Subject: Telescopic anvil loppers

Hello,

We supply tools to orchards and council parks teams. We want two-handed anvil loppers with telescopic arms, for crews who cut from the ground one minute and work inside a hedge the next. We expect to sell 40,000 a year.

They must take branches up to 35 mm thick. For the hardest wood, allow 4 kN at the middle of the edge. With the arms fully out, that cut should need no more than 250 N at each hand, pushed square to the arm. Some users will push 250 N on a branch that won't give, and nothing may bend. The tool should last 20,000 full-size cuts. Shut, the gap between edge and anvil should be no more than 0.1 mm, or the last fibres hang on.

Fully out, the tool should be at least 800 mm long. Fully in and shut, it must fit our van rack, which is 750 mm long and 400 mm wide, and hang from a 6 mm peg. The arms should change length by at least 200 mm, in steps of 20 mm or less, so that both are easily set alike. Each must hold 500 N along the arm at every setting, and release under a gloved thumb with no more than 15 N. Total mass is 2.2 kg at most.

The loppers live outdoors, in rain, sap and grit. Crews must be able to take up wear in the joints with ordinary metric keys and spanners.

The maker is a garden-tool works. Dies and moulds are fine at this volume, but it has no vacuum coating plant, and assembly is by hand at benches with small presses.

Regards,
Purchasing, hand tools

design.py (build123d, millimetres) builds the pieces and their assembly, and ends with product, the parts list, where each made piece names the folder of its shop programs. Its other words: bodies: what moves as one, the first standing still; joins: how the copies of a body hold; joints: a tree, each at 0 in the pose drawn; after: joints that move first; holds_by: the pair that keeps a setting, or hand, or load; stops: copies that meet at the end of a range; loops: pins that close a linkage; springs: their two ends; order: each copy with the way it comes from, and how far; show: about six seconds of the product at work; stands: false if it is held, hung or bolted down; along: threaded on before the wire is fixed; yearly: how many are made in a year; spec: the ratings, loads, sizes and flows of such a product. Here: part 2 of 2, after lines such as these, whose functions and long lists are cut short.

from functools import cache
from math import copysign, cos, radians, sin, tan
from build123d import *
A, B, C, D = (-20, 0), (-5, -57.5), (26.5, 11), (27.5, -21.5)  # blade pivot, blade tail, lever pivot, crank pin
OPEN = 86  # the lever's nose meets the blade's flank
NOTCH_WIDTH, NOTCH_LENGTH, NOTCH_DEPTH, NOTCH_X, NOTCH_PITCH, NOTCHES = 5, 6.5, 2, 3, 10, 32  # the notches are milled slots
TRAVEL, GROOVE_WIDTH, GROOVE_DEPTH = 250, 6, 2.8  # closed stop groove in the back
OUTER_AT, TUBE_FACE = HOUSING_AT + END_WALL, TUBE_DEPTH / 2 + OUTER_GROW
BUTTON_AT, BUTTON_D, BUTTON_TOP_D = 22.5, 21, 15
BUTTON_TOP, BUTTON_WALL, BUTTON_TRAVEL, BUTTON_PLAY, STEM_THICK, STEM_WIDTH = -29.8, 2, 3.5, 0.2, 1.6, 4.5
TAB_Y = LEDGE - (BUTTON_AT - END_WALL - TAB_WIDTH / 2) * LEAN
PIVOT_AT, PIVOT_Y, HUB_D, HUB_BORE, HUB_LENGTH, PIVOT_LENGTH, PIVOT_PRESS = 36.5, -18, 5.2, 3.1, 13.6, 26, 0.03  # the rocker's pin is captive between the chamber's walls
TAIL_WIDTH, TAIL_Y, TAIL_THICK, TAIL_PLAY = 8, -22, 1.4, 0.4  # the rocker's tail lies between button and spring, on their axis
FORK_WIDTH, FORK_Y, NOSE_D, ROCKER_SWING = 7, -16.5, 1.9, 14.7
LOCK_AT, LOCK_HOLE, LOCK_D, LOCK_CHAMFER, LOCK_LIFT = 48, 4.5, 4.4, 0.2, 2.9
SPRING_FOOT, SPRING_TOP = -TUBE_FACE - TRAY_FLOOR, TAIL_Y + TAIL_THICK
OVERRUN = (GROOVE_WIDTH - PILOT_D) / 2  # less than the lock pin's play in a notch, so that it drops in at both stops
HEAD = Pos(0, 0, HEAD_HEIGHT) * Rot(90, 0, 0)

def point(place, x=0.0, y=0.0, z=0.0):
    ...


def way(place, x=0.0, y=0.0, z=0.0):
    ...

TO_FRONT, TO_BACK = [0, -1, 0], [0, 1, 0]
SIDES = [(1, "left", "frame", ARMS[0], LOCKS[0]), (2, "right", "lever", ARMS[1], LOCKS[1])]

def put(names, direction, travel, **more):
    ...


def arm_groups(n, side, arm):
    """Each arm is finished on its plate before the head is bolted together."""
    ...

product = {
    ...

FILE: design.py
    "joints": [
        {"name": "open", "type": "hinge", "on": "frame", "moves": "lever", "at": point(HEAD, *C), "axis": TO_FRONT, "range": [0, OPEN], "holds_by": "hand"},
        {"name": "blade", "type": "hinge", "on": "frame", "moves": "blade", "at": point(HEAD, *A), "axis": TO_FRONT},
        {"name": "link", "type": "hinge", "on": "lever", "moves": "link", "at": point(HEAD, *D), "axis": TO_FRONT},
        *[joint for n, side, body, arm, lock in SIDES for joint in [
            {"name": f"{side} length", "type": "slide", "on": body, "moves": f"{side} handle", "at": point(lock), "axis": way(arm, z=1), "range": [-OVERRUN, TRAVEL + OVERRUN],
             "after": {f"{side} pin": LOCK_LIFT}, "holds_by": [f"Lock pin-{n}", f"Inner tube-{n}"]},
            {"name": f"{side} button", "type": "slide", "on": f"{side} handle", "moves": f"{side} button", "at": point(lock, 0, TAB_Y, -BUTTON_AT), "axis": TO_BACK, "range": [0, BUTTON_TRAVEL]},
            {"name": f"{side} rocker", "type": "hinge", "on": f"{side} handle", "moves": f"{side} rocker", "at": point(lock, 0, PIVOT_Y, -PIVOT_AT), "axis": way(arm, x=-1), "range": [0, ROCKER_SWING]},
            {"name": f"{side} pin", "type": "slide", "on": f"{side} handle", "moves": f"{side} pin", "at": point(lock, NOTCH_X, -TUBE_FACE, -LOCK_AT), "axis": TO_FRONT, "range": [0, LOCK_LIFT + 0.1]}]],
    ],
    "loops": [{"between": ["link", "blade"], "at": point(HEAD, *B), "axis": TO_FRONT},
              *[{"between": [f"{side} {first}", f"{side} {second}"], "type": "slot", "at": point(lock, *at), "axis": way(arm, x=1), "along": way(arm, z=1)}
                for _, side, _, arm, lock in SIDES for first, second, at in [
                    ("rocker", "button", (0, TAIL_Y - STEM_THICK / 2, -BUTTON_AT)),  # the spring keeps the tail against the stem
                    ("pin", "rocker", (NOTCH_X, FORK_Y, -LOCK_AT))]]],
    "stops": [{"joint": "open", "at": 0, "between": ["Blade-1", "Anvil-1"]}, {"joint": "open", "at": OPEN, "between": ["Drive lever-1", "Blade-1"]},
              *[{"joint": f"{side} {joint}", "at": at, "between": [f"{a}-{n}", f"{b}-{n}"]} for n, side, *_ in SIDES for joint, at, a, b in [
                  ("length", -OVERRUN, "Drive rivet", "Inner tube"), ("length", TRAVEL + OVERRUN, "Drive rivet", "Inner tube"),
                  ("button", 0, "Button", "Lock housing"), ("button", BUTTON_TRAVEL, "Button", "Outer tube")]]],
    "springs": [{"copy": f"Lock spring-{n}", "from": [f"{side} handle", point(lock, 0, SPRING_FOOT, -BUTTON_AT)], "to": [f"{side} rocker", point(lock, 0, SPRING_TOP, -BUTTON_AT)]} for n, side, _, _, lock in SIDES],
    "order": [
        *[group for n, side, _, arm, _ in SIDES for group in arm_groups(n, side, arm)],
        {"put": ["Anvil-1"]},
        put("@left arm", TO_BACK, 20),
        put("Link-1", TO_BACK, 20),
        put("@right arm", TO_FRONT, 20),
        put("Blade-1", [-1, 0, 0], 80),
        put([f"Joint bolt-{n}" for n in range(1, 5)], TO_FRONT, 30),
        put([f"Washer M10-{n}" for n in range(1, 5)], TO_BACK, 20),
        put([f"Locknut M10-{n}" for n in range(1, 5)], TO_BACK, 20),
        put(["Anvil screw M8-1", "Anvil screw M6-1"], TO_FRONT, 30),
        put("Washer M6-1", TO_BACK, 20),
        put(["Locknut M8-1", "Locknut M6-1"], TO_BACK, 20),
    ],
    "show": [{"move": {"open": OPEN}, "seconds": 1.2}, {"move": {"open": 0}, "seconds": 1.2},
             {"move": {"left button": BUTTON_TRAVEL, "right button": BUTTON_TRAVEL}, "seconds": 0.3}, {"move": {"left length": TRAVEL, "right length": TRAVEL}, "seconds": 1.2},
             {"move": {"left button": 0, "right button": 0}, "seconds": 0.3}, {"move": {"open": OPEN}, "seconds": 1}, {"move": {"open": 0}, "seconds": 1}],
    "stands": False,
    "spec": {"size": [None, None, 920], "grams": 2000,
             "work": [{"drive": "open", "by": "arm", "out": "blade", "travel": 42, "newtons": 4000 * 60}],  # 4 kN, 60 mm from the pivot
             "loads": [{"joint": "open", "newtons": 250}, *[{"on": f"Grip core-{n}", "newtons": 500, "way": way(arm, z=-1)} for n, _, _, arm, _ in SIDES]]},
}
